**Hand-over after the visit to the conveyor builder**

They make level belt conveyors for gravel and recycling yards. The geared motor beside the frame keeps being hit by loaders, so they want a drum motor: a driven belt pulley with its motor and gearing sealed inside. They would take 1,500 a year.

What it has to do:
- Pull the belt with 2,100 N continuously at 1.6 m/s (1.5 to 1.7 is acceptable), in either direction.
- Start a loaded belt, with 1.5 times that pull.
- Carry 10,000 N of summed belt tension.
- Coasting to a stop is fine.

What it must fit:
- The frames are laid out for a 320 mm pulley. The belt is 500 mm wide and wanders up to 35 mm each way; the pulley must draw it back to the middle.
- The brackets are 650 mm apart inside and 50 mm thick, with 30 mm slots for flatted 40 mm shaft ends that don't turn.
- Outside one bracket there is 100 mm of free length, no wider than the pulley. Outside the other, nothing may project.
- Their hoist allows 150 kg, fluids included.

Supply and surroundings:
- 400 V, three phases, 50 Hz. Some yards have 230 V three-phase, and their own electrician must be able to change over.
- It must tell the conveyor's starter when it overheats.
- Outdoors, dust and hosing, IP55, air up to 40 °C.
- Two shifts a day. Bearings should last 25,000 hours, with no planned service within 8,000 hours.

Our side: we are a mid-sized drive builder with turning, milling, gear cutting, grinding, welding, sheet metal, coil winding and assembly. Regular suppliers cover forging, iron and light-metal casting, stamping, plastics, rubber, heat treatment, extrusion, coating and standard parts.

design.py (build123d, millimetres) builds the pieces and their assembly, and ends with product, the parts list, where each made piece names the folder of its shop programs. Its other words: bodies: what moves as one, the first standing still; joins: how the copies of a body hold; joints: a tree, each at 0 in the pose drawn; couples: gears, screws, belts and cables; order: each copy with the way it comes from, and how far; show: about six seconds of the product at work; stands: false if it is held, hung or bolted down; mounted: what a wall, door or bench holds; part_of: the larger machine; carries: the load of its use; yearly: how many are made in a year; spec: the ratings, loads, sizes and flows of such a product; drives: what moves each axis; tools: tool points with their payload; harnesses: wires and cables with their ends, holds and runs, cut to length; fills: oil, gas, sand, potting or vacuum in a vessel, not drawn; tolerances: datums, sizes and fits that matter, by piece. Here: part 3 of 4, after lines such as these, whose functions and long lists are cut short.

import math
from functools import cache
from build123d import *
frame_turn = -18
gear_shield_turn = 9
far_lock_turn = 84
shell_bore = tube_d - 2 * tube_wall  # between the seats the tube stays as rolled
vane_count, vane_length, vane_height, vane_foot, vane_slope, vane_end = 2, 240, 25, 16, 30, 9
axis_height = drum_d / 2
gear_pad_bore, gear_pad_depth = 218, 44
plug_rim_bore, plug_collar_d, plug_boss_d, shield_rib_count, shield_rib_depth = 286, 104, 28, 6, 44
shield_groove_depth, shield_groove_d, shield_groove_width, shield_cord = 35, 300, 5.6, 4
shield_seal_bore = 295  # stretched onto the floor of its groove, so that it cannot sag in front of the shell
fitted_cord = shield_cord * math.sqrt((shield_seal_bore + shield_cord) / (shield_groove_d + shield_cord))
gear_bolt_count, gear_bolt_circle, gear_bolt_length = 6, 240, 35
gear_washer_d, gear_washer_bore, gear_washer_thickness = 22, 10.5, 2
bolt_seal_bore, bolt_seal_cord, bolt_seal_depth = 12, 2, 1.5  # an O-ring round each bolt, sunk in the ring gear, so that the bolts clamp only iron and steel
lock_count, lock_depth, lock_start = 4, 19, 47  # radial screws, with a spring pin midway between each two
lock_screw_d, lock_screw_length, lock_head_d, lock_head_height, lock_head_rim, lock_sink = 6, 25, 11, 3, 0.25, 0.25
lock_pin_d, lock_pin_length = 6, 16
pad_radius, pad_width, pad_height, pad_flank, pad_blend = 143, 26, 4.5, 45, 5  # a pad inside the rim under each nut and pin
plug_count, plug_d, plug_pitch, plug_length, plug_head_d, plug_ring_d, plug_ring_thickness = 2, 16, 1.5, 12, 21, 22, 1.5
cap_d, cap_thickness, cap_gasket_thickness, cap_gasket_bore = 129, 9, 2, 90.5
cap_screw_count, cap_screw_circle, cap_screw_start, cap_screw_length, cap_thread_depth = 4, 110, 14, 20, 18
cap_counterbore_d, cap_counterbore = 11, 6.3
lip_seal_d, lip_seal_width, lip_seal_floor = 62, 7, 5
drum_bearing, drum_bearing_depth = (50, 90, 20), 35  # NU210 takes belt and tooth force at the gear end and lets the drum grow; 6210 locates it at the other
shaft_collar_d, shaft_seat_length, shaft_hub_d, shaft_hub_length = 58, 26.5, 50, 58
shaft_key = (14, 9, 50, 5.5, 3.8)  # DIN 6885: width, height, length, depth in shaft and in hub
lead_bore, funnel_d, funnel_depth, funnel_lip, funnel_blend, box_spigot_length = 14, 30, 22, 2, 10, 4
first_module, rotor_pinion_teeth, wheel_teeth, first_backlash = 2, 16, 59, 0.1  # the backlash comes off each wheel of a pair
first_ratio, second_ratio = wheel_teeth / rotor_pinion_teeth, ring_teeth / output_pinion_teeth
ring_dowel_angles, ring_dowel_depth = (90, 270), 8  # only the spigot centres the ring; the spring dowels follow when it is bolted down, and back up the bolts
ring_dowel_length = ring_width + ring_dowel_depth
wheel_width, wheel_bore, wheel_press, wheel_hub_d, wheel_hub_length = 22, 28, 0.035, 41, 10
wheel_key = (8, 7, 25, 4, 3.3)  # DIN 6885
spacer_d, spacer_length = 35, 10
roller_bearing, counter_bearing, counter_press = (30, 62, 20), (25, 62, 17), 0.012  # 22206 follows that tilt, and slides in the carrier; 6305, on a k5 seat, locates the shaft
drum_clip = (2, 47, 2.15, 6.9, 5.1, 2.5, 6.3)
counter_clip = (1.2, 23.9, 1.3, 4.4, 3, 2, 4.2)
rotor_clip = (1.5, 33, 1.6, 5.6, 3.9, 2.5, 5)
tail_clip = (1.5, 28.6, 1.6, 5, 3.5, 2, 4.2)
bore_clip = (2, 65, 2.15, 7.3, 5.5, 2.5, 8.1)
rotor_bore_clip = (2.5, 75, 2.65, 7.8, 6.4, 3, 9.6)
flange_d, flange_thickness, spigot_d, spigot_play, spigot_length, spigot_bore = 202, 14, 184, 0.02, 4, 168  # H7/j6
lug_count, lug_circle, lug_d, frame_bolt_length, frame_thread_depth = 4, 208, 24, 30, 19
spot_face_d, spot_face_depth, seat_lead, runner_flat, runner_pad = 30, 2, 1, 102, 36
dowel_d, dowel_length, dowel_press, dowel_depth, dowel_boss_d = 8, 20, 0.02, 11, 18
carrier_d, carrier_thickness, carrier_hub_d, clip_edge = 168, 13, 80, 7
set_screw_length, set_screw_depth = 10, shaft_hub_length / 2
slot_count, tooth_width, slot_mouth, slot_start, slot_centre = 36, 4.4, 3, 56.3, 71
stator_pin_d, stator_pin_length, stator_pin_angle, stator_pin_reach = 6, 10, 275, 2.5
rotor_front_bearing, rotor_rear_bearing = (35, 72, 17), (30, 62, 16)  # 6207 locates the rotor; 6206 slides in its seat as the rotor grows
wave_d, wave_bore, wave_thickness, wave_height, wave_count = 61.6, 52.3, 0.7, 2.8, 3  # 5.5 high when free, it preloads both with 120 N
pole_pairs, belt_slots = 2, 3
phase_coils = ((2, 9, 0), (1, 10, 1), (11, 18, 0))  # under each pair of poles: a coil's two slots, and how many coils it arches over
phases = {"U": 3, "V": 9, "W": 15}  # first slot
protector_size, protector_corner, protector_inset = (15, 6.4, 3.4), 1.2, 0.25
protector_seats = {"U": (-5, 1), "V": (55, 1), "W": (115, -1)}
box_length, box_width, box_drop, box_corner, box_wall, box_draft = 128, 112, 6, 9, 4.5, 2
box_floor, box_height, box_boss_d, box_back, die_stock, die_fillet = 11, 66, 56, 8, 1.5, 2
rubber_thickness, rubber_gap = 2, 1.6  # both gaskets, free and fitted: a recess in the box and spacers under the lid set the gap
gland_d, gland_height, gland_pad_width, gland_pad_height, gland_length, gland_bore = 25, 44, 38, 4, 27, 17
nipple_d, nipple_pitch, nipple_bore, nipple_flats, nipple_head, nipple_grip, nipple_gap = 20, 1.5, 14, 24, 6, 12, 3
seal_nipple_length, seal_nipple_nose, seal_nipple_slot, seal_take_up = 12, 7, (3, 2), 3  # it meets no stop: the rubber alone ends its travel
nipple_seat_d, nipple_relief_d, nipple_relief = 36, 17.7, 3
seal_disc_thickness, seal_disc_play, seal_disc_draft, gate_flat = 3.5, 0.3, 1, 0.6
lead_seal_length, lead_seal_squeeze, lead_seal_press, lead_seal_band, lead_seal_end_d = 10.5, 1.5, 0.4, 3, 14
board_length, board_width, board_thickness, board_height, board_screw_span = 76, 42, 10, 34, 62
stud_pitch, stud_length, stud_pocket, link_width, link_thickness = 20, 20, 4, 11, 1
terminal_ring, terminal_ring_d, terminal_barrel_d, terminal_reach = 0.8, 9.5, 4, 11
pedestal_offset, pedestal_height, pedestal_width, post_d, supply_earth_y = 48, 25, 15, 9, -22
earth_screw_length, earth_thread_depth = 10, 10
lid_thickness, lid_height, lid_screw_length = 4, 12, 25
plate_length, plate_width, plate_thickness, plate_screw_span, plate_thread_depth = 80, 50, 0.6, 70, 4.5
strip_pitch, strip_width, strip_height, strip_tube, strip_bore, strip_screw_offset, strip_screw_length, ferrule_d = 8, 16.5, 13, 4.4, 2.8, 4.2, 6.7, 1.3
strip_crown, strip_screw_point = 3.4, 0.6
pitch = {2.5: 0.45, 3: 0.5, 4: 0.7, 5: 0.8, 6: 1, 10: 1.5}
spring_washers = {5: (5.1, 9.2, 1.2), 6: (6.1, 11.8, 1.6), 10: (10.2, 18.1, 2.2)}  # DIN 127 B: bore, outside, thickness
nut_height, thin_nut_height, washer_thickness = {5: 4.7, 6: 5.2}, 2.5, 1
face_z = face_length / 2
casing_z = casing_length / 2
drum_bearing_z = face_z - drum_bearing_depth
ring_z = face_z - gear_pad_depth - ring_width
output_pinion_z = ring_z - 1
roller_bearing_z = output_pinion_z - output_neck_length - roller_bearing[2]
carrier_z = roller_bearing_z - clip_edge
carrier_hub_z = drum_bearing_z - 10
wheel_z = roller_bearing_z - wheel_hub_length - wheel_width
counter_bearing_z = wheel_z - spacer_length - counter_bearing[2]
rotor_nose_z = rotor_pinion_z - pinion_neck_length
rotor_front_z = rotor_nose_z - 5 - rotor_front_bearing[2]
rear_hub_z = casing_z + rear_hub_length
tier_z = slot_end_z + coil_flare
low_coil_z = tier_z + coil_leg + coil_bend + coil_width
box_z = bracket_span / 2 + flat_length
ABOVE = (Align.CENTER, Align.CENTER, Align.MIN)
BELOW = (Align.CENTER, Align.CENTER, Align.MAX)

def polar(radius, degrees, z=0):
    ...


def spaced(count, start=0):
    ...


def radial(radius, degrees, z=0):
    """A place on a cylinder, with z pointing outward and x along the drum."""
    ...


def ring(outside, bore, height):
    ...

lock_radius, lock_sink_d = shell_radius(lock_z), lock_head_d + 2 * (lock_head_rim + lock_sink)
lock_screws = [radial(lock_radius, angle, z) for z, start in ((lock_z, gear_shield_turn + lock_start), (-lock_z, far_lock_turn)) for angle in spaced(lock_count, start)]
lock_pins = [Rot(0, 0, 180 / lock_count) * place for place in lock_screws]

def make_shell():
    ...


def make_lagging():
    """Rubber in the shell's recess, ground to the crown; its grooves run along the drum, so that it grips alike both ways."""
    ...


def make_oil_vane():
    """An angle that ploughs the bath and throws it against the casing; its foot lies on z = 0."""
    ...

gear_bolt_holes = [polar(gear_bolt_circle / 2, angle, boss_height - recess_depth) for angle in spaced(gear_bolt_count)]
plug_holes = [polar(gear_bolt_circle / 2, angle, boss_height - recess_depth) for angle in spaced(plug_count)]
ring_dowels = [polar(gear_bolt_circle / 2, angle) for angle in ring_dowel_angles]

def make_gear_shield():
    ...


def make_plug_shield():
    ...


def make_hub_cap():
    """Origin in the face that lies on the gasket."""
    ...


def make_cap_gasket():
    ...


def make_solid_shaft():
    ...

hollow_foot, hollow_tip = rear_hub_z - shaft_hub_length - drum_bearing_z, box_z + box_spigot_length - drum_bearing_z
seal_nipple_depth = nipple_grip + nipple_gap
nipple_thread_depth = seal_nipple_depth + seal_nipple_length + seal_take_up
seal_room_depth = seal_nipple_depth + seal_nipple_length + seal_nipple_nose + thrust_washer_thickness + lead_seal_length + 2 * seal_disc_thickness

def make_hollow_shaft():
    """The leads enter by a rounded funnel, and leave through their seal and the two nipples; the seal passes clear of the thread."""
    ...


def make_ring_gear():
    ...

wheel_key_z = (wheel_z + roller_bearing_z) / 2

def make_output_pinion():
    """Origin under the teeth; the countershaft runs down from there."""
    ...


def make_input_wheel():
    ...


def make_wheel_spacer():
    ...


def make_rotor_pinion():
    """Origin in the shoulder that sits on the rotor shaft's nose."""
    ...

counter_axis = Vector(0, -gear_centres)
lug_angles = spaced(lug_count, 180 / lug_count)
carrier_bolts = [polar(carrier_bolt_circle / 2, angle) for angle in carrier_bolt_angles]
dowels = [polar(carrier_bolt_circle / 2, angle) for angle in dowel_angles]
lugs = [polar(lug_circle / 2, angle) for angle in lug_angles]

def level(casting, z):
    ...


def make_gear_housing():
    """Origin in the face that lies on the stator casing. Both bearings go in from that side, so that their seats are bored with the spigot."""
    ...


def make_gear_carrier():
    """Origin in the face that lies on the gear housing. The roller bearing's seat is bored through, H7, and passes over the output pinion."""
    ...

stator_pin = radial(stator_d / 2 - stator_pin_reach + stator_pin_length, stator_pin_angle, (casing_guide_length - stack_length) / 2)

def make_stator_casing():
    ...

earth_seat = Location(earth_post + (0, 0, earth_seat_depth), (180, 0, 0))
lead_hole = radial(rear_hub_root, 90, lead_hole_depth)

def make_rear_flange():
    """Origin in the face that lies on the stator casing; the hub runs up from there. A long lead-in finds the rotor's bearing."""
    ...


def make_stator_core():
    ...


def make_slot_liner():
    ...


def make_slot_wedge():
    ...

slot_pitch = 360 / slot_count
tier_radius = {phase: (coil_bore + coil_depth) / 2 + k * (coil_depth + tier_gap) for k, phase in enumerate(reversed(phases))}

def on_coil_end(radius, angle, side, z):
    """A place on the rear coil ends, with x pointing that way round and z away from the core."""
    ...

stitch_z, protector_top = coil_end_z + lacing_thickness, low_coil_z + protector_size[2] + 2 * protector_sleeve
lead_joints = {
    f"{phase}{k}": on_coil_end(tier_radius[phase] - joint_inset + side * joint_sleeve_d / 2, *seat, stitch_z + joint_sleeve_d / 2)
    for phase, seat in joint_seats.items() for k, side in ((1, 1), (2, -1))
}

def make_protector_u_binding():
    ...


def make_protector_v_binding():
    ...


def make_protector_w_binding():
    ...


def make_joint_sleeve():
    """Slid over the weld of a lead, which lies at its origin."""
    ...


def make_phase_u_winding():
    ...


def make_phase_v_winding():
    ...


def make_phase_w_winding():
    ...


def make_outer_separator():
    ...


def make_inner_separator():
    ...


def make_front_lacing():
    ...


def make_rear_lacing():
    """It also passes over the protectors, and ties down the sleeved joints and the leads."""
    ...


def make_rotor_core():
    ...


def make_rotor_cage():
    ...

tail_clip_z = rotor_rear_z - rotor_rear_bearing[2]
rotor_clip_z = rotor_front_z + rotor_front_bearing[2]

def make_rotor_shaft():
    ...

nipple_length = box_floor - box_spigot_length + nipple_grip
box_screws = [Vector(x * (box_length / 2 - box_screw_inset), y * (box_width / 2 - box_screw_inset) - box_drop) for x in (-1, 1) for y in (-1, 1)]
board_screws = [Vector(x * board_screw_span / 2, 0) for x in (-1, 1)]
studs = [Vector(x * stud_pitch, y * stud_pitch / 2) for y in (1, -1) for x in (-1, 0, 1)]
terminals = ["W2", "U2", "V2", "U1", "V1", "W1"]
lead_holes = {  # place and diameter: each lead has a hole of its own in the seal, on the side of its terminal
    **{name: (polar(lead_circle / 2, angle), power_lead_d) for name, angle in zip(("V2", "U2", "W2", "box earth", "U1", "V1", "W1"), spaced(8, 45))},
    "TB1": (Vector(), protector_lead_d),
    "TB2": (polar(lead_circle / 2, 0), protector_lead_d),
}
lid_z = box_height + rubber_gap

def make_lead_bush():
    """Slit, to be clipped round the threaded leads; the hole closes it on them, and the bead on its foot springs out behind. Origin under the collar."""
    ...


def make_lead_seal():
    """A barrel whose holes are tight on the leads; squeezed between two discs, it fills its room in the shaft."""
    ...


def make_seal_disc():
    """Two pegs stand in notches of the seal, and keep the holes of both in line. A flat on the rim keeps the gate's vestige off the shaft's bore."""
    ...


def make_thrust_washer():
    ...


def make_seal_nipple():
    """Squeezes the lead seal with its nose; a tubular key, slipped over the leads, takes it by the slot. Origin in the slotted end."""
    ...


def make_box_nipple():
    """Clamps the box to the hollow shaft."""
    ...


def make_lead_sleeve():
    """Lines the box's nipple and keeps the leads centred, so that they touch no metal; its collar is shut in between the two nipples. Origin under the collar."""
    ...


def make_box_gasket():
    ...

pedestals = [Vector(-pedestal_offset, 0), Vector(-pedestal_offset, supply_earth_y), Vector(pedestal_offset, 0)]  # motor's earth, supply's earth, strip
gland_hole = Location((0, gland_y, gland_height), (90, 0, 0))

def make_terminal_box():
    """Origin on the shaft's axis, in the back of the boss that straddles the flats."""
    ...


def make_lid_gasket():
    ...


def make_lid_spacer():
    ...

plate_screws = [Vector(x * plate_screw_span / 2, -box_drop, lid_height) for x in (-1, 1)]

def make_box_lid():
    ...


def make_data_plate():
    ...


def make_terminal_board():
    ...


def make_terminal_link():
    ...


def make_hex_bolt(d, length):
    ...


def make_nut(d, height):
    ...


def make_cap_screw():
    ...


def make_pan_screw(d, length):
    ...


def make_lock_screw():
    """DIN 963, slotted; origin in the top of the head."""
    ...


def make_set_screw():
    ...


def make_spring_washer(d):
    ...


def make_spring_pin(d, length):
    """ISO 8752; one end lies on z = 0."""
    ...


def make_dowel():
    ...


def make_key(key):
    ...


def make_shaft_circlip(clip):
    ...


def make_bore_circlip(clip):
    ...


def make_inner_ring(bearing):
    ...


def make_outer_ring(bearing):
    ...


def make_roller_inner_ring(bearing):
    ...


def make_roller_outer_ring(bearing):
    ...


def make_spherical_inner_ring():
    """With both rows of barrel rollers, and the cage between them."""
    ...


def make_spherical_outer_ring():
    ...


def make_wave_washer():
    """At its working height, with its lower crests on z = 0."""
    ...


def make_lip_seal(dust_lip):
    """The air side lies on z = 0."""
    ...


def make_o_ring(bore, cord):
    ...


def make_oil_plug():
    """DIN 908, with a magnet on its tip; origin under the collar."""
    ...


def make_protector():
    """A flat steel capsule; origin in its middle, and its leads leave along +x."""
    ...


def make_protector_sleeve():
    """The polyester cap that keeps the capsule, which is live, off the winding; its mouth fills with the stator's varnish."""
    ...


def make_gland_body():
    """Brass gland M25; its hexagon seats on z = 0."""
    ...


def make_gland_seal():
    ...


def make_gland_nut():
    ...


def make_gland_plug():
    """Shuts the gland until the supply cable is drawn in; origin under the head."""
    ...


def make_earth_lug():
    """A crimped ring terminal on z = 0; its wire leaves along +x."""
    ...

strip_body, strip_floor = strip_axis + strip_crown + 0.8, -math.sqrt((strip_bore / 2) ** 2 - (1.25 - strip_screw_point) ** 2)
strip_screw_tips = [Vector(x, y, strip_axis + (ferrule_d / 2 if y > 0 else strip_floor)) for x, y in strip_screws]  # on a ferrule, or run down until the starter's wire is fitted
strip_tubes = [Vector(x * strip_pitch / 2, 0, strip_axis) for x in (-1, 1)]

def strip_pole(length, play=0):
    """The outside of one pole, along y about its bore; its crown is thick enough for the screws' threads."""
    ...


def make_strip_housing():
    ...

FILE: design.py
def make_strip_tube():
    """One pole; origin on the axis of its bore."""
    with BuildPart() as tube:
        add(strip_pole(strip_width - 4))
        Cylinder(strip_bore / 2, strip_width, rotation=(90, 0, 0), mode=Mode.SUBTRACT)
        with GridLocations(1, 2 * strip_screw_offset, 1, 2):
            Cylinder(1.25, strip_height, align=ABOVE, mode=Mode.SUBTRACT)
    return tube.part


def make_strip_screw():
    """Origin in its tip."""
    with BuildPart() as screw:
        Cylinder(1.25, strip_screw_length, align=ABOVE)
        chamfer(level(screw, 0), strip_screw_point)
        with Locations((0, 0, strip_screw_length)):
            Cylinder(2, 1.75, align=BELOW)
            Box(5, 0.8, 1.8, mode=Mode.SUBTRACT)
    return screw.part


# Places: z runs along the drum toward its gear end, which faces -y

flip = Rot(0, 180, 0)


def up(z):
    return Pos(0, 0, z)


drum = Pos(0, 0, axis_height) * Rot(90, 0, 0)
frame = drum * Rot(0, 0, frame_turn)
gear_end = drum * Rot(0, 0, gear_shield_turn) * up(face_z)
plug_end = drum * Rot(0, 0, far_lock_turn + lock_start) * flip * up(face_z)
ends = [gear_end, plug_end]
caps = [end * Rot(0, 0, cap_screw_start) * up(cap_gasket_thickness) for end in ends]
shafts = [frame * up(drum_bearing_z), frame * flip * up(drum_bearing_z)]
shaft_keys = [frame * radial(shaft_hub_d / 2 - shaft_key[3], 0, carrier_hub_z - shaft_hub_length / 2), frame * flip * radial(shaft_hub_d / 2 - shaft_key[3], 0, rear_hub_z - shaft_hub_length / 2)]

counter_turn = (270 + (gear_shield_turn - frame_turn - 270) * second_ratio) % 360  # each wheel is turned into mesh
rotor_turn = (270 + 180 / rotor_pinion_teeth - (counter_turn - 90) * first_ratio) % 360
counter_bores = frame * Pos(counter_axis)
counter = counter_bores * Rot(0, 0, counter_turn)
rotor = frame * Rot(0, 0, rotor_turn)
rear = frame * flip * up(casing_z)
lead_bush = rear * lead_hole * up(-0.5)
lead_seal = shafts[1] * up(hollow_tip - seal_room_depth + seal_disc_thickness)
box = frame * flip * up(box_z)
board = box * up(board_height)
gland = box * gland_hole
strip = box * Pos(pedestals[2]) * up(pedestal_height)
lid = box * up(lid_z)
windings = {phase: frame * Rot(0, 0, slot * slot_pitch) for phase, slot in phases.items()}
coil_ends = [frame, frame * flip]
protectors = {phase: frame * on_coil_end(tier_radius[phase] - protector_inset, *seat, (low_coil_z + protector_top) / 2) for phase, seat in protector_seats.items()}
earth_screws = [rear * earth_seat, *[box * Pos(place) * up(pedestal_height) for place in pedestals[:2]]]
earth_lugs = [earth_screws[0] * Rot(0, 0, -160), earth_screws[1] * Rot(0, 0, 90)]
earth_washers = [place * up(lug) for place, lug in zip(earth_screws, (terminal_ring, terminal_ring, 0))]  # the third waits for the supply's earth

gear_bolts = [gear_end * Pos(place) for place in gear_bolt_holes]
oil_plugs = [plug_end * Pos(place) for place in plug_holes]
pad_seats = [drum * place * up(pad_radius - lock_radius) * flip for place in lock_screws]
frame_bolts = [
    *[end * Pos(place) * up(flange_thickness - spot_face_depth) for end in (frame * up(casing_z), rear) for place in lugs],
    *[frame * Pos(place) * up(carrier_z + carrier_thickness - spot_face_depth) for place in carrier_bolts],
]
vanes = [drum * radial(math.sqrt(shell_bore**2 - vane_foot**2) / 2, angle) * flip for angle in spaced(vane_count, 90)]

# Three links, stacked for star: W2 to U2, U2 to V2, and the spare on the first
ring_level = board_thickness + thin_nut_height
link_level = ring_level + terminal_ring
links = [board * Pos(side * stud_pitch / 2, stud_pitch / 2, link_level + k * link_thickness) for k, side in enumerate((-1, 1, -1))]
stud_washers = [board * Pos(studs[k]) * up(link_level + level * link_thickness) for k, level in ((2, 0), (0, 1), (2, 2), (3, 0), (4, 0), (5, 0))]
stud_springs = [board * Pos(stud) * up(link_level + (3 * link_thickness if stud.Y > 0 else washer_thickness)) for stud in studs]

if __name__ == "__main__":
    frame_bolt, spring_washer, gear_bolt = make_hex_bolt(10, frame_bolt_length), make_spring_washer(10), make_hex_bolt(10, gear_bolt_length)
    gear_washer, cap_screw, cap_gasket = ring(gear_washer_d, gear_washer_bore, gear_washer_thickness), make_cap_screw(), make_cap_gasket()
    lock_screw, lock_washer, lock_nut, lock_pin = make_lock_screw(), make_spring_washer(lock_screw_d), make_nut(lock_screw_d, nut_height[lock_screw_d]), make_spring_pin(lock_pin_d, lock_pin_length)
    vane, dowel, liner, wedge, link = make_oil_vane(), make_dowel(), make_slot_liner(), make_slot_wedge(), make_terminal_link()
    stud, thin_nut, nut, washer = make_hex_bolt(5, stud_length), make_nut(5, thin_nut_height), make_nut(5, nut_height[5]), ring(10, 5.3, washer_thickness)
    seal_disc, terminal_spring, bolt_seal = make_seal_disc(), make_spring_washer(5), make_o_ring(bolt_seal_bore, bolt_seal_cord)
    assembly = Compound(children=[
        frame * Rot(0, 0, lug_angles[0]) * make_stator_casing(),  # Stator casing-1
        frame * make_stator_core(),  # Stator core-1
        *[frame * Rot(0, 0, angle) * liner for angle in spaced(slot_count)],  # Slot liner
        *[frame * Rot(0, 0, angle) * wedge for angle in spaced(slot_count)],  # Slot wedge
        windings["U"] * make_phase_u_winding(),  # Phase U winding-1
        windings["V"] * make_phase_v_winding(),  # Phase V winding-1
        windings["W"] * make_phase_w_winding(),  # Phase W winding-1
        *[end * up(tier_z) * make_outer_separator() for end in coil_ends],  # Outer separator
        *[end * up(tier_z) * make_inner_separator() for end in coil_ends],  # Inner separator
        frame * make_front_lacing(),  # Front lacing-1
        frame * make_rear_lacing(),  # Rear lacing-1
        frame * stator_pin * make_spring_pin(stator_pin_d, stator_pin_length),  # Stator pin-1
        *[place * make_protector() for place in protectors.values()],  # Thermal protector
        *[place * make_protector_sleeve() for place in protectors.values()],  # Protector sleeve
        frame * make_protector_u_binding(),  # Protector U binding-1
        frame * make_protector_v_binding(),  # Protector V binding-1
        frame * make_protector_w_binding(),  # Protector W binding-1
        *[frame * place * make_joint_sleeve() for place in lead_joints.values()],  # Joint sleeve
        frame * up(casing_z) * make_gear_housing(),  # Gear housing-1
        frame * up(carrier_z) * make_gear_carrier(),  # Gear carrier-1
        *[frame * Pos(place) * up(carrier_z - dowel_length / 2) * dowel for place in dowels],  # Dowel
        rear * make_rear_flange(),  # Rear flange-1
        *[place * spring_washer for place in frame_bolts],  # Spring washer
        *[place * up(spring_washers[10][2]) * frame_bolt for place in frame_bolts],  # Frame bolt
        shafts[0] * make_solid_shaft(),  # Solid shaft-1
        shafts[1] * make_hollow_shaft(),  # Hollow shaft-1
        *[place * make_key(shaft_key) for place in shaft_keys],  # Shaft key
        *[place * up(shaft_key[1] + set_screw_length) * make_set_screw() for place in shaft_keys],  # Set screw
        shafts[1] * make_inner_ring(drum_bearing),  # Drum ball bearing inner-1
        shafts[0] * make_roller_inner_ring(drum_bearing),  # Drum roller bearing inner-1
        *[place * up(drum_bearing[2]) * make_shaft_circlip(drum_clip) for place in shafts],  # Drum circlip
        frame * up(rotor_front_z) * make_outer_ring(rotor_front_bearing),  # Rotor bearing outer-1
        frame * up(rotor_front_z) * flip * make_bore_circlip(rotor_bore_clip),  # Rotor bore circlip-1
        counter_bores * up(roller_bearing_z) * make_spherical_outer_ring(),  # Roller bearing outer-1
        counter_bores * up(counter_bearing_z) * make_outer_ring(counter_bearing),  # Counter bearing outer-1
        counter_bores * up(counter_bearing_z - bore_clip[0]) * make_bore_circlip(bore_clip),  # Bore circlip-1
        frame * up(tail_clip_z) * make_outer_ring(rotor_rear_bearing),  # Tail bearing outer-1
        frame * up(tail_clip_z - wave_height) * make_wave_washer(),  # Wave washer-1
        rotor * make_rotor_shaft(),  # Rotor shaft-1
        rotor * make_rotor_core(),  # Rotor core-1
        rotor * make_rotor_cage(),  # Rotor cage-1
        rotor * up(rotor_nose_z) * make_rotor_pinion(),  # Rotor pinion-1
        rotor * up(rotor_front_z) * make_inner_ring(rotor_front_bearing),  # Rotor bearing inner-1
        rotor * up(rotor_clip_z) * make_shaft_circlip(rotor_clip),  # Rotor circlip-1
        rotor * up(tail_clip_z) * make_inner_ring(rotor_rear_bearing),  # Tail bearing inner-1
        rotor * up(tail_clip_z - tail_clip[0]) * make_shaft_circlip(tail_clip),  # Tail circlip-1
        counter * up(output_pinion_z) * make_output_pinion(),  # Output pinion-1
        counter * up(wheel_z) * make_input_wheel(),  # Input wheel-1
        counter * radial(wheel_bore / 2 - wheel_key[3], 0, wheel_key_z) * make_key(wheel_key),  # Wheel key-1
        counter * up(wheel_z - spacer_length) * make_wheel_spacer(),  # Wheel spacer-1
        counter * up(roller_bearing_z) * make_spherical_inner_ring(),  # Roller bearing inner-1
        counter * up(counter_bearing_z) * make_inner_ring(counter_bearing),  # Counter bearing inner-1
        counter * up(counter_bearing_z - counter_clip[0]) * make_shaft_circlip(counter_clip),  # Counter circlip-1
        drum * make_shell(),  # Shell-1
        drum * make_lagging(),  # Lagging-1
        *[place * vane for place in vanes],  # Oil vane
        gear_end * make_gear_shield(),  # Gear shield-1
        plug_end * make_plug_shield(),  # Plug shield-1
        gear_end * up(ring_z - face_z) * make_ring_gear(),  # Ring gear-1
        *[gear_end * Pos(place) * up(ring_dowel_depth - gear_pad_depth) * make_spring_pin(dowel_d, ring_dowel_length) for place in ring_dowels],  # Ring dowel
        *[gear_end * Pos(place.X, place.Y, -gear_pad_depth - bolt_seal_depth / 2) * bolt_seal for place in gear_bolt_holes],  # Bolt O-ring
        *[place * gear_washer for place in gear_bolts],  # Hardened washer
        *[place * up(gear_washer_thickness) * gear_bolt for place in gear_bolts],  # Ring gear bolt
        *[end * up(-shield_groove_depth - shield_groove_width / 2) * make_o_ring(shield_groove_d, fitted_cord) for end in ends],  # Shield O-ring
        *[drum * place * up(-lock_sink) * lock_screw for place in lock_screws],  # Shell screw
        *[place * lock_washer for place in pad_seats],  # Shell washer
        *[place * up(spring_washers[lock_screw_d][2]) * lock_nut for place in pad_seats],  # Shell nut
        *[drum * place * up(-0.1) * lock_pin for place in lock_pins],  # Shell pin

        plug_end * up(-drum_bearing_depth) * make_outer_ring(drum_bearing),  # Drum ball bearing outer-1
        gear_end * up(-drum_bearing_depth) * make_roller_outer_ring(drum_bearing),  # Drum roller bearing outer-1
        *[place * up(-cap_gasket_thickness) * cap_gasket for place in caps],  # Cap gasket
        *[place * make_hub_cap() for place in caps],  # Hub cap
        *[place * up(lip_seal_floor) * flip * make_lip_seal(True) for place in caps],  # Outer lip seal
        *[place * up(lip_seal_floor - lip_seal_width) * flip * make_lip_seal(False) for place in caps],  # Inner lip seal
        *[place * Pos(polar(cap_screw_circle / 2, angle, cap_thickness - cap_counterbore)) * cap_screw for place in caps for angle in spaced(cap_screw_count)],  # Cap screw
        *[place * ring(plug_ring_d, plug_d + 0.2, plug_ring_thickness) for place in oil_plugs],  # Plug ring
        *[place * up(plug_ring_thickness) * make_oil_plug() for place in oil_plugs],  # Oil plug
        lead_bush * make_lead_bush(),  # Lead bush-1
        lead_seal * up(-lead_seal_squeeze / 2) * make_lead_seal(),  # Lead seal-1
        *[lead_seal * side * up(-seal_disc_thickness) * seal_disc for side in (up(0), up(lead_seal_length) * Rot(180, 0, 0))],  # Seal disc
        lead_seal * up(lead_seal_length + seal_disc_thickness) * make_thrust_washer(),  # Thrust washer-1
        shafts[1] * up(hollow_tip - seal_nipple_depth) * make_seal_nipple(),  # Seal nipple-1
        box * up(box_spigot_length + (rubber_gap - rubber_thickness) / 2) * make_box_gasket(),  # Box gasket-1
        box * make_terminal_box(),  # Terminal box-1
        box * up(box_floor) * make_box_nipple(),  # Box nipple-1
        shafts[1] * up(hollow_tip - seal_nipple_depth) * make_lead_sleeve(),  # Lead sleeve-1
        board * make_terminal_board(),  # Terminal board-1
        *[board * Pos(place) * up(board_thickness) * make_pan_screw(4, 20) for place in board_screws],  # Board screw
        *[board * Pos(place) * up(stud_pocket) * flip * stud for place in studs],  # Terminal stud
        *[board * Pos(place) * up(board_thickness) * thin_nut for place in studs],  # Stud nut
        *[place * link for place in links],  # Terminal link
        *[place * washer for place in stud_washers],  # Terminal washer
        *[place * terminal_spring for place in stud_springs],  # Terminal spring washer
        *[place * up(spring_washers[5][2]) * nut for place in stud_springs],  # Terminal nut
        *[place * make_earth_lug() for place in earth_lugs],  # Earth lug
        *[place * washer for place in earth_washers],  # Earth washer
        *[place * up(washer_thickness) * terminal_spring for place in earth_washers],  # Terminal spring washer
        *[place * up(washer_thickness + spring_washers[5][2]) * make_pan_screw(5, earth_screw_length) for place in earth_washers],  # Earth screw
        strip * make_strip_housing(),  # Strip housing-1
        *[strip * Pos(place) * make_strip_tube() for place in strip_tubes],  # Strip tube
        *[strip * Pos(tip) * make_strip_screw() for tip in strip_screw_tips],  # Strip screw
        strip * up(strip_body) * make_pan_screw(2.5, 12),  # Strip fixing screw-1
        gland * make_gland_body(),  # Gland body-1
        gland * make_gland_seal(),  # Gland seal-1
        gland * make_gland_nut(),  # Gland nut-1
        gland * up(gland_length) * make_gland_plug(),  # Gland plug-1
        box * up(box_height + (rubber_gap - rubber_thickness) / 2) * make_lid_gasket(),  # Lid gasket-1
        *[box * Pos(place) * up(box_height) * make_lid_spacer() for place in box_screws],  # Lid spacer
        lid * make_box_lid(),  # Box lid-1
        *[lid * Pos(place) * up(lid_height) * make_pan_screw(5, lid_screw_length) for place in box_screws],  # Lid screw
        lid * Pos(0, -box_drop, lid_height) * make_data_plate(),  # Data plate-1
        *[lid * Pos(place) * up(plate_thickness) * make_pan_screw(3, 4) for place in plate_screws],  # Plate screw
    ])


# Ratings
watts, volts, phase_amps, motor_rpm, gear_efficiency = 4000, 400, 8.3, 1450, 0.955
drum_rpm = motor_rpm / first_ratio / second_ratio
drum_torque = round(watts * gear_efficiency / (drum_rpm * math.pi / 30))
belt_pull, belt_tension, oil_litres = 2368, 11500, 10.5  # the oil stands 115 deep, 36 under the axis: the rotor's blades dip 14, and the drum's bearings by their lowest ball or roller


def at(place, *point):
    return [round(v, 3) for v in (place * Pos(*(point or (0, 0, 0)))).position]


def way(place, *direction):
    return [round(b - a, 5) for a, b in zip(place.position, (place * Pos(*(direction or (0, 0, 1)))).position)]


def copies(piece, last, first=1):
    return [f"{piece}-{k}" for k in range(first, last + 1)]


def put(names, direction=None, travel=None, **how):
    step = {"put": [names] if isinstance(names, str) else names, **how}
    return {**step, "from": direction, "travel": travel} if direction else step


def thread(male, d, start, end, fine=None):
    return {"male": male, "d": d, "pitch": fine or pitch[d], "from": list(start), "to": list(end)}


def made(folder, material, finish, **more):
    return {"folder": folder, "material": material, "finish": finish, **more}


def bought(name, material, finish, grams, **more):
    return {"bought": name, "material": material, "finish": finish, "grams": grams, **more}


def circlip(name, grams):
    return bought(name, "spring steel", "blackened spring steel", grams, flexible=True)


def bearing_rings(piece, name, inner_grams, outer_grams, turns="inner"):
    return {
        f"{piece} {side}": bought(name, "bearing steel 100Cr6" + (" ring and rolling elements, cage" if side == turns else ""), "ground steel", grams)
        for side, grams in (("inner", inner_grams), ("outer", outer_grams))
    }


def hole_thread(place, d, depth, fine=None):
    return thread(False, d, at(place), at(place, 0, 0, -depth), fine)


gear_way, plug_way = way(drum), way(drum, 0, 0, -1)
grey, primer = "#b4bebf paint", "#8a3b2a paint"
protector_name = "bimetal winding protector 130 C, opens when hot, 500 V 1 A, with leads"
strip_name = "screw connector block, two ways at 8 mm, 2.5 mm2, 450 V, 24 A"
gland_name = "brass cable gland M25 x 1.5, cable 10 to 17 mm, IP68"

pieces = {
    "Shell": made("shell", "mild steel S235", "#b89470 steel"),
    "Lagging": made("lagging", "rubber NBR", "black rubber"),
    "Oil vane": made("oil_vane", "mild steel S235", "steel"),
    "Gear shield": made("gear_shield", "cast iron", grey),
    "Plug shield": made("plug_shield", "cast iron", grey, threads=[hole_thread(Pos(place), plug_d, shield_rib_depth + place.Z, plug_pitch) for place in plug_holes]),
    "Hub cap": made("hub_cap", "cast iron", grey),
    "Cap gasket": made("cap_gasket", "vulcanised fibre", "#9a7355 plastic"),
    "Solid shaft": made("solid_shaft", "steel C45", grey),
    "Hollow shaft": made("hollow_shaft", "steel C45", grey, threads=[hole_thread(up(hollow_tip), nipple_d, nipple_thread_depth, nipple_pitch)]),
    "Ring gear": made("ring_gear", "alloy steel 42CrMo4", "steel"),
    "Output pinion": made("output_pinion", "case-hardening steel 16MnCr5", "ground steel"),
    "Input wheel": made("input_wheel", "case-hardening steel 16MnCr5", "steel"),
    "Wheel spacer": made("wheel_spacer", "steel C45", "steel"),
    "Rotor pinion": made("rotor_pinion", "case-hardening steel 16MnCr5", "ground steel"),
    "Gear housing": made("gear_housing", "cast iron", primer),
    "Gear carrier": made("gear_carrier", "ductile iron", primer),
    "Stator casing": made("stator_casing", "cast iron", primer),
    "Rear flange": made("rear_flange", "ductile iron", primer),
    "Stator core": made("stator_core", "electrical steel M400-50A", "dark grey steel"),
    "Slot liner": made("slot_liner", "polyester film", "white plastic"),
    "Slot wedge": made("slot_wedge", "polyester film", "white plastic", flexible=True),
    **{f"Phase {phase} winding": made(f"phase_{phase.lower()}_winding", "copper winding", "copper") for phase in phases},
    "Outer separator": made("outer_separator", "insulation winding", "#e9dfbd plastic"),  # both are of aramid paper
    "Inner separator": made("inner_separator", "insulation winding", "#e9dfbd plastic"),
    "Rotor core": made("rotor_core", "electrical steel M400-50A", "dark grey steel"),
    "Rotor cage": made("rotor_cage", "aluminium A380", "aluminium"),
    "Rotor shaft": made("rotor_shaft", "steel C45", "steel"),
    "Lead bush": made("lead_bush", "rubber NBR", "black rubber"),
    "Lead seal": made("lead_seal", "rubber NBR", "black rubber"),
    "Seal disc": made("seal_disc", "PA6-GF30", "#d8d2bd plastic"),
    "Thrust washer": made("thrust_washer", "brass C360", "brass"),
    "Seal nipple": made("seal_nipple", "brass C360", "brass", threads=[thread(True, nipple_d, (0, 0, 0), (0, 0, -seal_nipple_length), nipple_pitch)]),
    "Box nipple": made("box_nipple", "brass C360", "brass", threads=[thread(True, nipple_d, (0, 0, -nipple_relief), (0, 0, -nipple_length), nipple_pitch)]),
    "Lead sleeve": made("lead_sleeve", "PTFE", "white plastic"),
    "Box gasket": made("box_gasket", "rubber NBR", "black rubber"),
    "Terminal box": made("terminal_box", "aluminium A356", grey, threads=[hole_thread(gland_hole, gland_d, gland_pad_height + box_wall, 1.5)]),
    "Lid gasket": made("lid_gasket", "rubber NBR", "black rubber"),
    "Lid spacer": made("lid_spacer", "brass C360", "brass"),
    "Box lid": made("box_lid", "aluminium A356", grey),
    "Data plate": made("data_plate", "stainless steel 304", "stainless steel"),
    "Terminal board": made("terminal_board", "bakelite", "#3a2418 plastic"),
    "Terminal link": made("terminal_link", "brass C260", "brass"),
    **bearing_rings("Drum ball bearing", "deep groove ball bearing 6210 C4 open, 50 x 90 x 20, 37.1 kN", 140, 320, "outer"),
    **bearing_rings("Drum roller bearing", "cylindrical roller bearing NU210 C3, 50 x 90 x 20, 73.5 kN", 134, 346, "outer"),
    **bearing_rings("Rotor bearing", "deep groove ball bearing 6207 C4 open, 35 x 72 x 17, 27 kN", 145, 145),
    **bearing_rings("Tail bearing", "deep groove ball bearing 6206 C3 open, 30 x 62 x 16, 20.3 kN", 98, 102),
    **bearing_rings("Counter bearing", "deep groove ball bearing 6305 C3 open, 25 x 62 x 17, 23.4 kN", 112, 118),
    **bearing_rings("Roller bearing", "spherical roller bearing 22206, 30 x 62 x 20, 64 kN", 170, 120),
    "Wave washer": bought("wave spring washer for bearing 6206, 61.6 x 52.3 x 0.7, 120 N", "spring steel", "bright steel", 4.6),
    "Drum circlip": circlip("shaft circlip DIN 471 50 x 2, groove 47 x 2.15", 9.8),
    "Rotor circlip": circlip("shaft circlip DIN 471 35 x 1.5, groove 33 x 1.6", 4),
    "Tail circlip": circlip("shaft circlip DIN 471 30 x 1.5, groove 28.6 x 1.6", 3.2),
    "Counter circlip": circlip("shaft circlip DIN 471 25 x 1.2, groove 23.9 x 1.3", 1.8),
    "Bore circlip": circlip("bore circlip DIN 472 62 x 2, groove 65 x 2.15", 12),
    "Rotor bore circlip": circlip("bore circlip DIN 472 72 x 2.5, groove 75 x 2.65", 20),
    "Outer lip seal": bought("rotary shaft seal 40 x 62 x 7, type AS, nbr", "rubber", "black rubber", 27),
    "Inner lip seal": bought("rotary shaft seal 40 x 62 x 7, type A, nbr", "rubber", "black rubber", 27),
    "Shield O-ring": {"bought": f"ORING {shield_seal_bore}x{shield_cord}", "material": "rubber NBR"},
    "Shaft key": bought("parallel key DIN6885 A 14 x 9 x 50, steel C45", "steel C45", "bright steel", 46),
    "Wheel key": bought("parallel key DIN6885 A 8 x 7 x 25, steel C45", "steel C45", "bright steel", 10.2),
    "Set screw": {"bought": f"ISO4026 M10x{set_screw_length}"},
    "Dowel": {"bought": f"ISO2338 {dowel_d}x{dowel_length}"},
    "Ring dowel": bought("slotted spring pin ISO 8752 8 x 40, heavy duty, 42.76 kN", "spring steel", "oiled spring steel", 9.4),
    "Frame bolt": {"bought": f"ISO4017 M10x{frame_bolt_length}"},
    "Spring washer": bought("spring lock washer M10, DIN 127 B, 10.2 x 18.1 x 2.2", "zinc steel", "zinc steel", 2.9),
    "Ring gear bolt": {"bought": f"ISO4017 M10x{gear_bolt_length}", "finish": "#c79a55 zinc steel"},  # class 10.9
    "Hardened washer": bought("plain washer M10, 10.5 x 22 x 2, hardened steel 300 HV", "steel C45", "zinc steel", 4.6),
    "Bolt O-ring": {"bought": f"ORING {bolt_seal_bore}x{bolt_seal_cord}", "material": "rubber NBR"},
    "Shell screw": bought("slotted countersunk screw DIN 963 M6x25, 8.8", "bolt steel 23MnB4", "#b89470 steel", 5.4, threads=[thread(True, lock_screw_d, (0, 0, -lock_head_height), (0, 0, -lock_screw_length))]),
    "Shell washer": bought("spring lock washer M6, DIN 127 B, 6.1 x 11.8 x 1.6", "zinc steel", "#c79a55 zinc steel", 0.9),
    "Shell nut": {"bought": "ISO4032 M6", "finish": "#c79a55 zinc steel"},
    "Shell pin": bought("slotted spring pin ISO 8752 6 x 16, heavy duty, 26.04 kN", "spring steel", "oiled spring steel", 2.1),
    "Stator pin": bought("slotted spring pin ISO 8752 6 x 10, heavy duty, 26.04 kN", "spring steel", "oiled spring steel", 1.3),
    **{f"{end} lacing": bought(f"braided polyester lacing tape 2 x 0.4, class F, {metres} m", "polyester fabric", "white plastic", grams) for end, metres, grams in (("Front", 1.8, 1.5), ("Rear", 2, 1.7))},
    **{f"Protector {phase} binding": bought("woven glass tape 15 x 0.12, class F, two turns, 0.1 m", "glass fabric", "white plastic", 0.2) for phase in phases},
    "Joint sleeve": bought("acrylic-coated glass sleeving 3 x 0.5, 24 long, class F, 4 kV, oil-proof", "glass fabric", "#d9c36a plastic", 0.2),
    "Cap screw": {"bought": f"ISO4762 M6x{cap_screw_length}", "finish": "zinc steel"},
    "Oil plug": bought("magnetic screw plug DIN908 M16x1.5, steel, hexagon socket 8", "mild steel S235", "zinc steel", 27, threads=[thread(True, plug_d, (0, 0, -2), (0, 0, -plug_length), plug_pitch)]),
    "Plug ring": bought("flat sealing ring DIN 7603 16 x 22 x 1.5, copper, for M16", "copper, annealed", "copper", 2.3),
    "Thermal protector": bought(protector_name, "steel", "bright steel", 1.8),
    "Protector sleeve": bought(protector_name, "polyester film", "white plastic", 0.2),
    "Board screw": {"bought": "ISO7045 M4x20"},
    "Terminal stud": {"bought": f"ISO4017 M5x{stud_length}", "material": "brass", "finish": "brass"},
    "Stud nut": {"bought": "ISO4035 M5", "material": "brass", "finish": "brass"},
    "Terminal washer": {"bought": "ISO7089 M5", "material": "brass", "finish": "brass"},
    "Terminal spring washer": bought("spring lock washer M5, DIN 127 B, 5.1 x 9.2 x 1.2", "zinc steel", "zinc steel", 0.4),
    "Terminal nut": {"bought": "ISO4032 M5", "material": "brass", "finish": "brass"},
    "Earth lug": bought("ring terminal DIN 46234 M5, 1.5 to 2.5 mm2", "copper", "tin", 0.8),
    "Earth washer": {"bought": "ISO7089 M5"},
    "Earth screw": {"bought": f"ISO7045 M5x{earth_screw_length}"},
    "Strip housing": bought(strip_name, "pa6", "white plastic", 1.8),
    "Strip tube": bought(strip_name, "brass", "brass", 0.9, threads=[thread(False, 2.5, (0, y, strip_bore / 2), (0, y, strip_crown)) for y in (-strip_screw_offset, strip_screw_offset)]),
    "Strip screw": bought(strip_name, "zinc steel", "zinc steel", 0.2, threads=[thread(True, 2.5, (0, 0, 0), (0, 0, 4.9))]),
    "Strip fixing screw": {"bought": "ISO7045 M2.5x12"},
    "Gland body": bought(gland_name, "brass", "nickel-plated", 43.6, threads=[thread(True, gland_d, (0, 0, 0), (0, 0, -8), 1.5)]),
    "Gland seal": bought(gland_name, "rubber", "black", 2.4),
    "Gland nut": bought(gland_name, "brass", "nickel-plated", 26.9),
    "Gland plug": bought("blanking plug for a cable gland M25", "pa6", "#c0281e plastic", 6),
    "Lid screw": {"bought": f"ISO7045 M5x{lid_screw_length}"},
    "Plate screw": {"bought": "ISO7045 M3x4"},
}

liners, wedges, lacings = copies("Slot liner", slot_count), copies("Slot wedge", slot_count), ["Front lacing-1", "Rear lacing-1"]
phase_slots = {phase: [(first + slot + k * slot_count // pole_pairs) % slot_count for *sides, _ in phase_coils for slot in sides for k in range(pole_pairs)] for phase, first in phases.items()}

bodies = {
    "frame": ["Stator casing-1", "Solid shaft-1", "Hollow shaft-1"],
    "drum": [
        "Shell-1", "Lagging-1", *copies("Oil vane", vane_count), "Gear shield-1", "Plug shield-1", "Ring gear-1", *copies("Ring dowel", 2),
        *[name for piece in ("Bolt O-ring", "Hardened washer", "Ring gear bolt") for name in copies(piece, gear_bolt_count)],
        *[name for piece in ("Shell screw", "Shell washer", "Shell nut", "Shell pin") for name in copies(piece, 2 * lock_count)], "Drum ball bearing outer-1", "Drum roller bearing outer-1", *copies("Cap screw", 2 * cap_screw_count),
        *[name for piece in ("Shield O-ring", "Hub cap", "Cap gasket", "Outer lip seal", "Inner lip seal", "Plug ring", "Oil plug") for name in copies(piece, 2)],
    ],
    "countershaft": ["Output pinion-1", "Input wheel-1", "Wheel key-1", "Wheel spacer-1", "Roller bearing inner-1", "Counter bearing inner-1", "Counter circlip-1"],
    "rotor": ["Rotor shaft-1", "Rotor core-1", "Rotor cage-1", "Rotor pinion-1", "Rotor bearing inner-1", "Rotor circlip-1", "Tail bearing inner-1", "Tail circlip-1"],
}

joins = [
    *[[name, "Shell-1", "weld"] for name in copies("Oil vane", vane_count)],  # MAG fillet welds on the rolled bore; the seats, bored afterwards, end well short of them
    ["Lagging-1", "Shell-1", "glue"],  # vulcanised onto the primed steel
    *[[name, "Shell-1", "press"] for name in ("Gear shield-1", "Plug shield-1")],
    *[[name, "Shell-1", "press"] for name in copies("Shell pin", 2 * lock_count)],  # tight in the shield too
    ["Stator core-1", "Stator casing-1", "press"],
    *[[name, "Stator core-1", "glue"] for name in liners],  # the impregnating varnish
    *[[*pair, "glue"] for pair in zip(wedges, liners)],
    *[[f"Phase {phase} winding-1", liners[slot], "glue"] for phase in phases for slot in phase_slots[phase]],
    *[[name, f"Phase {phase} winding-1", "glue"] for piece, phase in (("Outer separator", "U"), ("Inner separator", "V")) for name in copies(piece, 2)],
    *[[name, "Phase U winding-1", "glue"] for name in lacings],  # knotted first, then set by the same varnish
    *[[f"Protector sleeve-{k}", f"Phase {phase} winding-1", "glue"] for k, phase in enumerate(phases, 1)],  # bound on first, then set by the varnish
    *[[f"Protector {phase} binding-1", name, "glue"] for k, phase in enumerate(phases, 1) for name in (f"Protector sleeve-{k}", f"Phase {phase} winding-1")],
    *[[name, "Rear lacing-1", "glue"] for name in copies("Joint sleeve", len(lead_joints))],  # laced down first, then set by the varnish
    ["Stator pin-1", "Stator casing-1", "press"],
    ["Rotor cage-1", "Rotor core-1", "overmould"],
    ["Rotor shaft-1", "Rotor core-1", "press"],
    ["Rotor pinion-1", "Rotor shaft-1", "press"],
    ["Rotor bearing inner-1", "Rotor shaft-1", "press"],
    ["Input wheel-1", "Output pinion-1", "press"],
    ["Tail bearing inner-1", "Rotor shaft-1", "press"],
    ["Roller bearing inner-1", "Output pinion-1", "press"],
    ["Counter bearing inner-1", "Output pinion-1", "press"],
    ["Solid shaft-1", "Gear carrier-1", "press"],
    ["Hollow shaft-1", "Rear flange-1", "press"],
    *[[name, "Gear housing-1", "press"] for name in copies("Dowel", 2)],
    *[[name, "Gear shield-1", "press"] for name in copies("Ring dowel", 2)],  # tight in the ring too
    ["Drum roller bearing outer-1", "Gear shield-1", "press"],
    ["Drum ball bearing outer-1", "Plug shield-1", "press"],
    *[[f"{seal}-{k}", f"Hub cap-{k}", "press"] for seal in ("Outer lip seal", "Inner lip seal") for k in (1, 2)],
    ["Lead bush-1", "Rear flange-1", "press"],
    ["Lead seal-1", "Hollow shaft-1", "press"],
    ["Gland plug-1", "Gland seal-1", "press"],
]


def phase_steps(k, phase):
    """The inserter pushes the caps into the slots behind the coils. The leads are welded on and sleeved, and the protector is bound on, before the next phase covers its coil."""
    return [
        put(f"Phase {phase} winding-1", in_place="wound"),
        put([wedges[slot] for slot in phase_slots[phase]], gear_way, 190),
        *[put(name, way(frame * lead_joints[f"{phase}1"], 1, 0, 0), 15) for name in copies("Joint sleeve", 2 * k, 2 * k - 1)],
        put([f"Thermal protector-{k}", f"Protector sleeve-{k}"], plug_way, 15),
        put(f"Protector {phase} binding-1", in_place="wound"),
    ]


def lock_steps(k):
    """What locks a shield in the shell. Once pressed home, it is drilled through the shell's holes; they lie outside the O-ring, so the chips fall into the open recess."""
    first = lock_count * (k - 1)
    return [
        *[put(f"Shell pin-{n + 1}", way(drum * lock_pins[n]), 20) for n in range(first, first + lock_count)],
        *[put(f"Shell screw-{n + 1}", way(drum * lock_screws[n]), 30) for n in range(first, first + lock_count)],
        *[put(f"{piece}-{n + 1}", way(pad_seats[n]), 14) for n in range(first, first + lock_count) for piece in ("Shell washer", "Shell nut")],
    ]


def hub_steps(k, direction):
    return [
        put(f"Drum circlip-{k}", direction, 100),
        put(f"Cap gasket-{k}", direction, 90),
        {"group": f"cap {k}", "steps": [put(f"Hub cap-{k}"), put(f"Outer lip seal-{k}", [-v for v in direction], 25), put(f"Inner lip seal-{k}", [-v for v in direction], 20)]},
        put(f"@cap {k}", direction, 100),  # with grease between the seals, over a sleeve that covers the flats
        put(copies("Cap screw", k * cap_screw_count, (k - 1) * cap_screw_count + 1), direction, 30),
    ]


# Screws without a spring washer, and both nipples, are set with thread-locking fluid.
# Tightening, N m: frame bolts 45, ring gear bolts (10.9) 65, box nipple 20, seal nipple 4, M6 9, M5 2.5.
order = [
    put("Gear housing-1"),
    put(copies("Dowel", 2), gear_way, 20),
    put(["Rotor bearing inner-1", "Rotor bearing outer-1"], plug_way, 42),
    put("Rotor bore circlip-1", plug_way, 25),
    {"group": "rotor", "steps": [
        put("Rotor core-1"),
        put("Rotor cage-1", gear_way, 170),  # it is cast in the core's slots
        put("Rotor shaft-1", gear_way, 230),  # the core's bore is ground after casting; its outside is ground now, between the shaft's centres, and the rotor is balanced in two planes to G6.3
        put(["Tail bearing inner-1", "Tail bearing outer-1"], plug_way, 25),
        put("Tail circlip-1", plug_way, 10),
    ]},
    put("@rotor", plug_way, 48),  # a tube backs the inner ring of the 6207
    put("Rotor circlip-1", gear_way, 50),
    put("Rotor pinion-1", gear_way, 110),  # oiled, with the rotor standing on its tail, so that no bearing takes the force
    put(["Counter bearing inner-1", "Counter bearing outer-1"], plug_way, 40),
    put("Bore circlip-1", plug_way, 25),
    {"group": "countershaft", "steps": [
        put("Output pinion-1"),
        put(["Roller bearing inner-1", "Roller bearing outer-1"], plug_way, 90),  # pressed by its inner ring
        put("Wheel key-1", way(counter, 1, 0, 0), 10),
        put("Input wheel-1", plug_way, 70),
        put("Wheel spacer-1", plug_way, 40),
    ]},
    put("@countershaft", gear_way, 75),  # into mesh, then pressed home; a tube backs the inner ring of the 6305
    put("Counter circlip-1", plug_way, 25),
    {"group": "carrier", "steps": [
        put("Gear carrier-1"),
        {"group": "solid shaft", "steps": [put("Solid shaft-1"), put("Shaft key-1", way(shaft_keys[0]), 12)]},
        put("@solid shaft", gear_way, 62),
        put("Set screw-1", way(shaft_keys[0]), 20),
    ]},
    put("@carrier", gear_way, 75),  # it slides over the 22206, then onto the dowels
    put(copies("Spring washer", 12, 9), gear_way, 20),
    put(copies("Frame bolt", 12, 9), gear_way, 35),
    {"group": "motor", "steps": [
        put("Stator casing-1"),
        put("Stator pin-1", way(frame * stator_pin), 20),
        {"group": "stator", "steps": [
            put("Stator core-1"),
            put(liners, gear_way, 150),
            *phase_steps(1, "U"),
            put("Outer separator-1", gear_way, 30),
            put("Outer separator-2", plug_way, 30),
            *phase_steps(2, "V"),
            put("Inner separator-1", gear_way, 30),
            put("Inner separator-2", plug_way, 30),
            *phase_steps(3, "W"),
            put(lacings, in_place="tied"),  # with joints, leads and protectors laced in, the stator is flash-tested and varnished
        ]},
        put("@stator", plug_way, 245),  # its keyway rides on the pin before the seat grips
        {"group": "rear end", "steps": [
            put("Rear flange-1"),
            {"group": "hollow shaft", "steps": [put("Hollow shaft-1"), put("Shaft key-2", way(shaft_keys[1]), 12)]},
            put("@hollow shaft", plug_way, 62),
            put("Set screw-2", way(shaft_keys[1]), 20),
            put("Earth lug-1", gear_way, 30),
            put("Earth washer-1", gear_way, 30),
            put("Terminal spring washer-7", gear_way, 30),
            put("Earth screw-1", gear_way, 35),
            put("Wave washer-1", gear_way, 30),  # stuck in with grease
        ]},
        put("@rear end", plug_way, 32),  # as it is offered up, the sleeved leads are fed through the bare hole, and turned into the shaft's funnel through the empty bearing seat
        put(copies("Spring washer", 8, 5), plug_way, 20),
        put(copies("Frame bolt", 8, 5), plug_way, 35),
        put("Lead bush-1", way(lead_bush), 80),  # through the window, round the leads
    ]},
    put("@motor", plug_way, 260),  # both spigots are transition fits, drawn home by their bolts
    put(copies("Spring washer", 4), gear_way, 20),
    put(copies("Frame bolt", 4), gear_way, 35),
    {"group": "gear shield", "steps": [
        put("Gear shield-1"),
        put(["Drum roller bearing inner-1", "Drum roller bearing outer-1"], gear_way, 45),  # each drum bearing is pressed in by its outer ring
        {"group": "ring gear", "steps": [put("Ring gear-1"), put(copies("Bolt O-ring", gear_bolt_count), gear_way, 5)]},
        put("@ring gear", plug_way, 15),
        put(copies("Hardened washer", gear_bolt_count), gear_way, 30),
        put(copies("Ring gear bolt", gear_bolt_count), gear_way, 65),
        put(copies("Ring dowel", 2), plug_way, 45),  # the shield is drilled through the ring's holes, to a depth stop and with the bearing covered; they are driven in flush
        put("Shield O-ring-1", plug_way, 50),  # both rings are oiled
    ]},
    put("@gear shield", gear_way, 155),
    *hub_steps(1, gear_way),
    {"group": "shell", "steps": [put("Shell-1"), put(copies("Oil vane", vane_count), gear_way, 420), put("Lagging-1", in_place="wound")]},  # the rubber is wound on raw, vulcanised, ground and grooved
    put("@shell", plug_way, 680),  # upright under the press, the shield's lip on a ring and the solid shaft on a stop, with the holes over the pads
    *lock_steps(1),
    {"group": "plug shield", "steps": [put("Plug shield-1"), put(["Drum ball bearing inner-1", "Drum ball bearing outer-1"], plug_way, 45), put("Shield O-ring-2", gear_way, 20)]},
    put("@plug shield", plug_way, 130),  # the bearing slides onto its seat; the stop under the solid shaft is let down by 0.5, and raised again for the circlip
    *hub_steps(2, plug_way),
    *lock_steps(2),
    put("Seal disc-1", plug_way, 58),
    put("Lead seal-1", plug_way, 58),
    put("Seal disc-2", plug_way, 45),
    put("Thrust washer-1", plug_way, 45),
    put("Seal nipple-1", plug_way, 40),
    put("Box gasket-1", plug_way, 10),
    put("Terminal box-1", plug_way, 15),
    put("Lead sleeve-1", plug_way, 90),
    put("Box nipple-1", plug_way, 90),
    put(["Gland body-1", "Gland seal-1", "Gland nut-1"], way(gland), 15),
    put("Gland plug-1", way(gland), 25),
    {"group": "board", "steps": [put("Terminal board-1"), put(copies("Terminal stud", 6), gear_way, 25), put(copies("Stud nut", 6), plug_way, 18)]},
    put("@board", plug_way, 40),
    put(copies("Board screw", 2), plug_way, 45),
    put(["Strip housing-1", *copies("Strip tube", 2), *copies("Strip screw", 4)], plug_way, 50),
    put("Strip fixing screw-1", plug_way, 55),
    put("Earth lug-2", plug_way, 50),
    put(copies("Earth washer", 3, 2), plug_way, 50),
    put(copies("Terminal spring washer", 9, 8), plug_way, 50),
    put(copies("Earth screw", 3, 2), plug_way, 55),
    put(["Terminal link-1", "Terminal washer-1", *copies("Terminal washer", 6, 4)], plug_way, 22),
    put(["Terminal link-2", "Terminal washer-2"], plug_way, 22),
    put(["Terminal link-3", "Terminal washer-3"], plug_way, 22),
    put(copies("Terminal spring washer", 6), plug_way, 22),
    put(copies("Terminal nut", 6), plug_way, 22),
    put("Lid gasket-1", plug_way, 10),
    put(copies("Lid spacer", 4), plug_way, 10),
    {"group": "lid", "steps": [put("Box lid-1"), put("Data plate-1", plug_way, 5), put(copies("Plate screw", 2), plug_way, 8)]},
    put("@lid", plug_way, 15),
    put(copies("Lid screw", 4), plug_way, 25),
    put(copies("Plug ring", 2), plug_way, 32),
    put(copies("Oil plug", 2), plug_way, 55),  # after the leak test and the fill
]

# Supply: 400 V, three phases, 50 Hz, 8.3 A, from the conveyor's own starter and motor-protective breaker through the gland to U1, V1, W1 and the earth screw.
# Winding: six leads of 1.5 mm2 to the board, linked in star. Frame: one earth lead of 1.5 mm2 to the box.
# No oil gets between the strands: the coil joints are welded and varnished, and the barrel of the frame's earth lug is filled with solder after crimping.
# Thermal protectors: one on each phase, in series; two leads of 0.5 mm2 to the strip, for the starter's coil circuit, 0.5 A.
lead_colours = {"U": "brown", "V": "black", "W": "grey"}
protector_chain = [("TB1", "protector U.1", "TB1.1"), ("TB UV", "protector U.2", "protector V.1"), ("TB VW", "protector V.2", "protector W.1"), ("TB2", "protector W.2", "TB2.1")]
stud_ends = {name: board * Pos(stud) * up(ring_level) for name, stud in zip(terminals, studs)}
sides = {name: math.copysign(1, stud.Y) for name, stud in zip(terminals, studs)}
coil_end_leads = [  # from, to, free length, and the points (radius, angle, station) past which the winder leads it
    *[(f"{name} joint", f"{name[0]} hitch", length) for name, length in zip(lead_joints, (43, 42, 38, 37, 34, 34))],
    ("protector U", "protector U hitch", 39), ("protector U hitch", "W hitch", 40), ("W hitch", "U hitch", 41), ("protector V", "U hitch", 36), ("protector W", "protector W hitch", 33),
    ("U hitch", "gather", 65, (76, 97, -126)), ("V hitch", "gather", 65, (71, 103, -124)), ("protector W hitch", "gather", 60, (68, 76, -122)),
]
box_leads = {  # free length from the seal, and the points in the box past which the fitter leads it
    **{name: (128 if stud.X else 118, (stud.X, sides[name] * 22, board_height - 7), (stud.X, sides[name] * 33, board_height + 3)) for name, stud in zip(terminals, studs)},
    "box earth": (133, (-24, 22, board_height - 8), (-40, 28, pedestal_height + 3)),
    "TB1": (125, (24, 22, board_height - 8), (42, 30, pedestal_height + 3)),
    "TB2": (148, (24, 26, board_height - 8), (48, 34, pedestal_height + 3)),
}


def seal_runs(name):
    """One lead from the end of the sleeve, threaded straight through its hole in the seal, and on through the nipples to its terminal."""
    (length, *points), (hole, _) = box_leads[name], lead_holes[name]
    before, *after = [at(lead_seal, hole.X, hole.Y, z) for z in (-12, 20, 35, 50, 63)]
    return [{"via": ["fan", 36 if hole.length else 35.5, before, f"{name} seal"], "dressed": True}, [f"{name} seal", length, *after, *[at(box, *point) for point in points], name]]


def earth_end(k):
    lug = earth_lugs[k - 1]
    return {"on": f"Earth screw-{k}", "drawn": f"Earth lug-{k}", "by": "ring M5", "at": at(lug, terminal_reach, 0, terminal_barrel_d / 2), "out": way(lug, 1, 0, 0), "row": way(lug)}
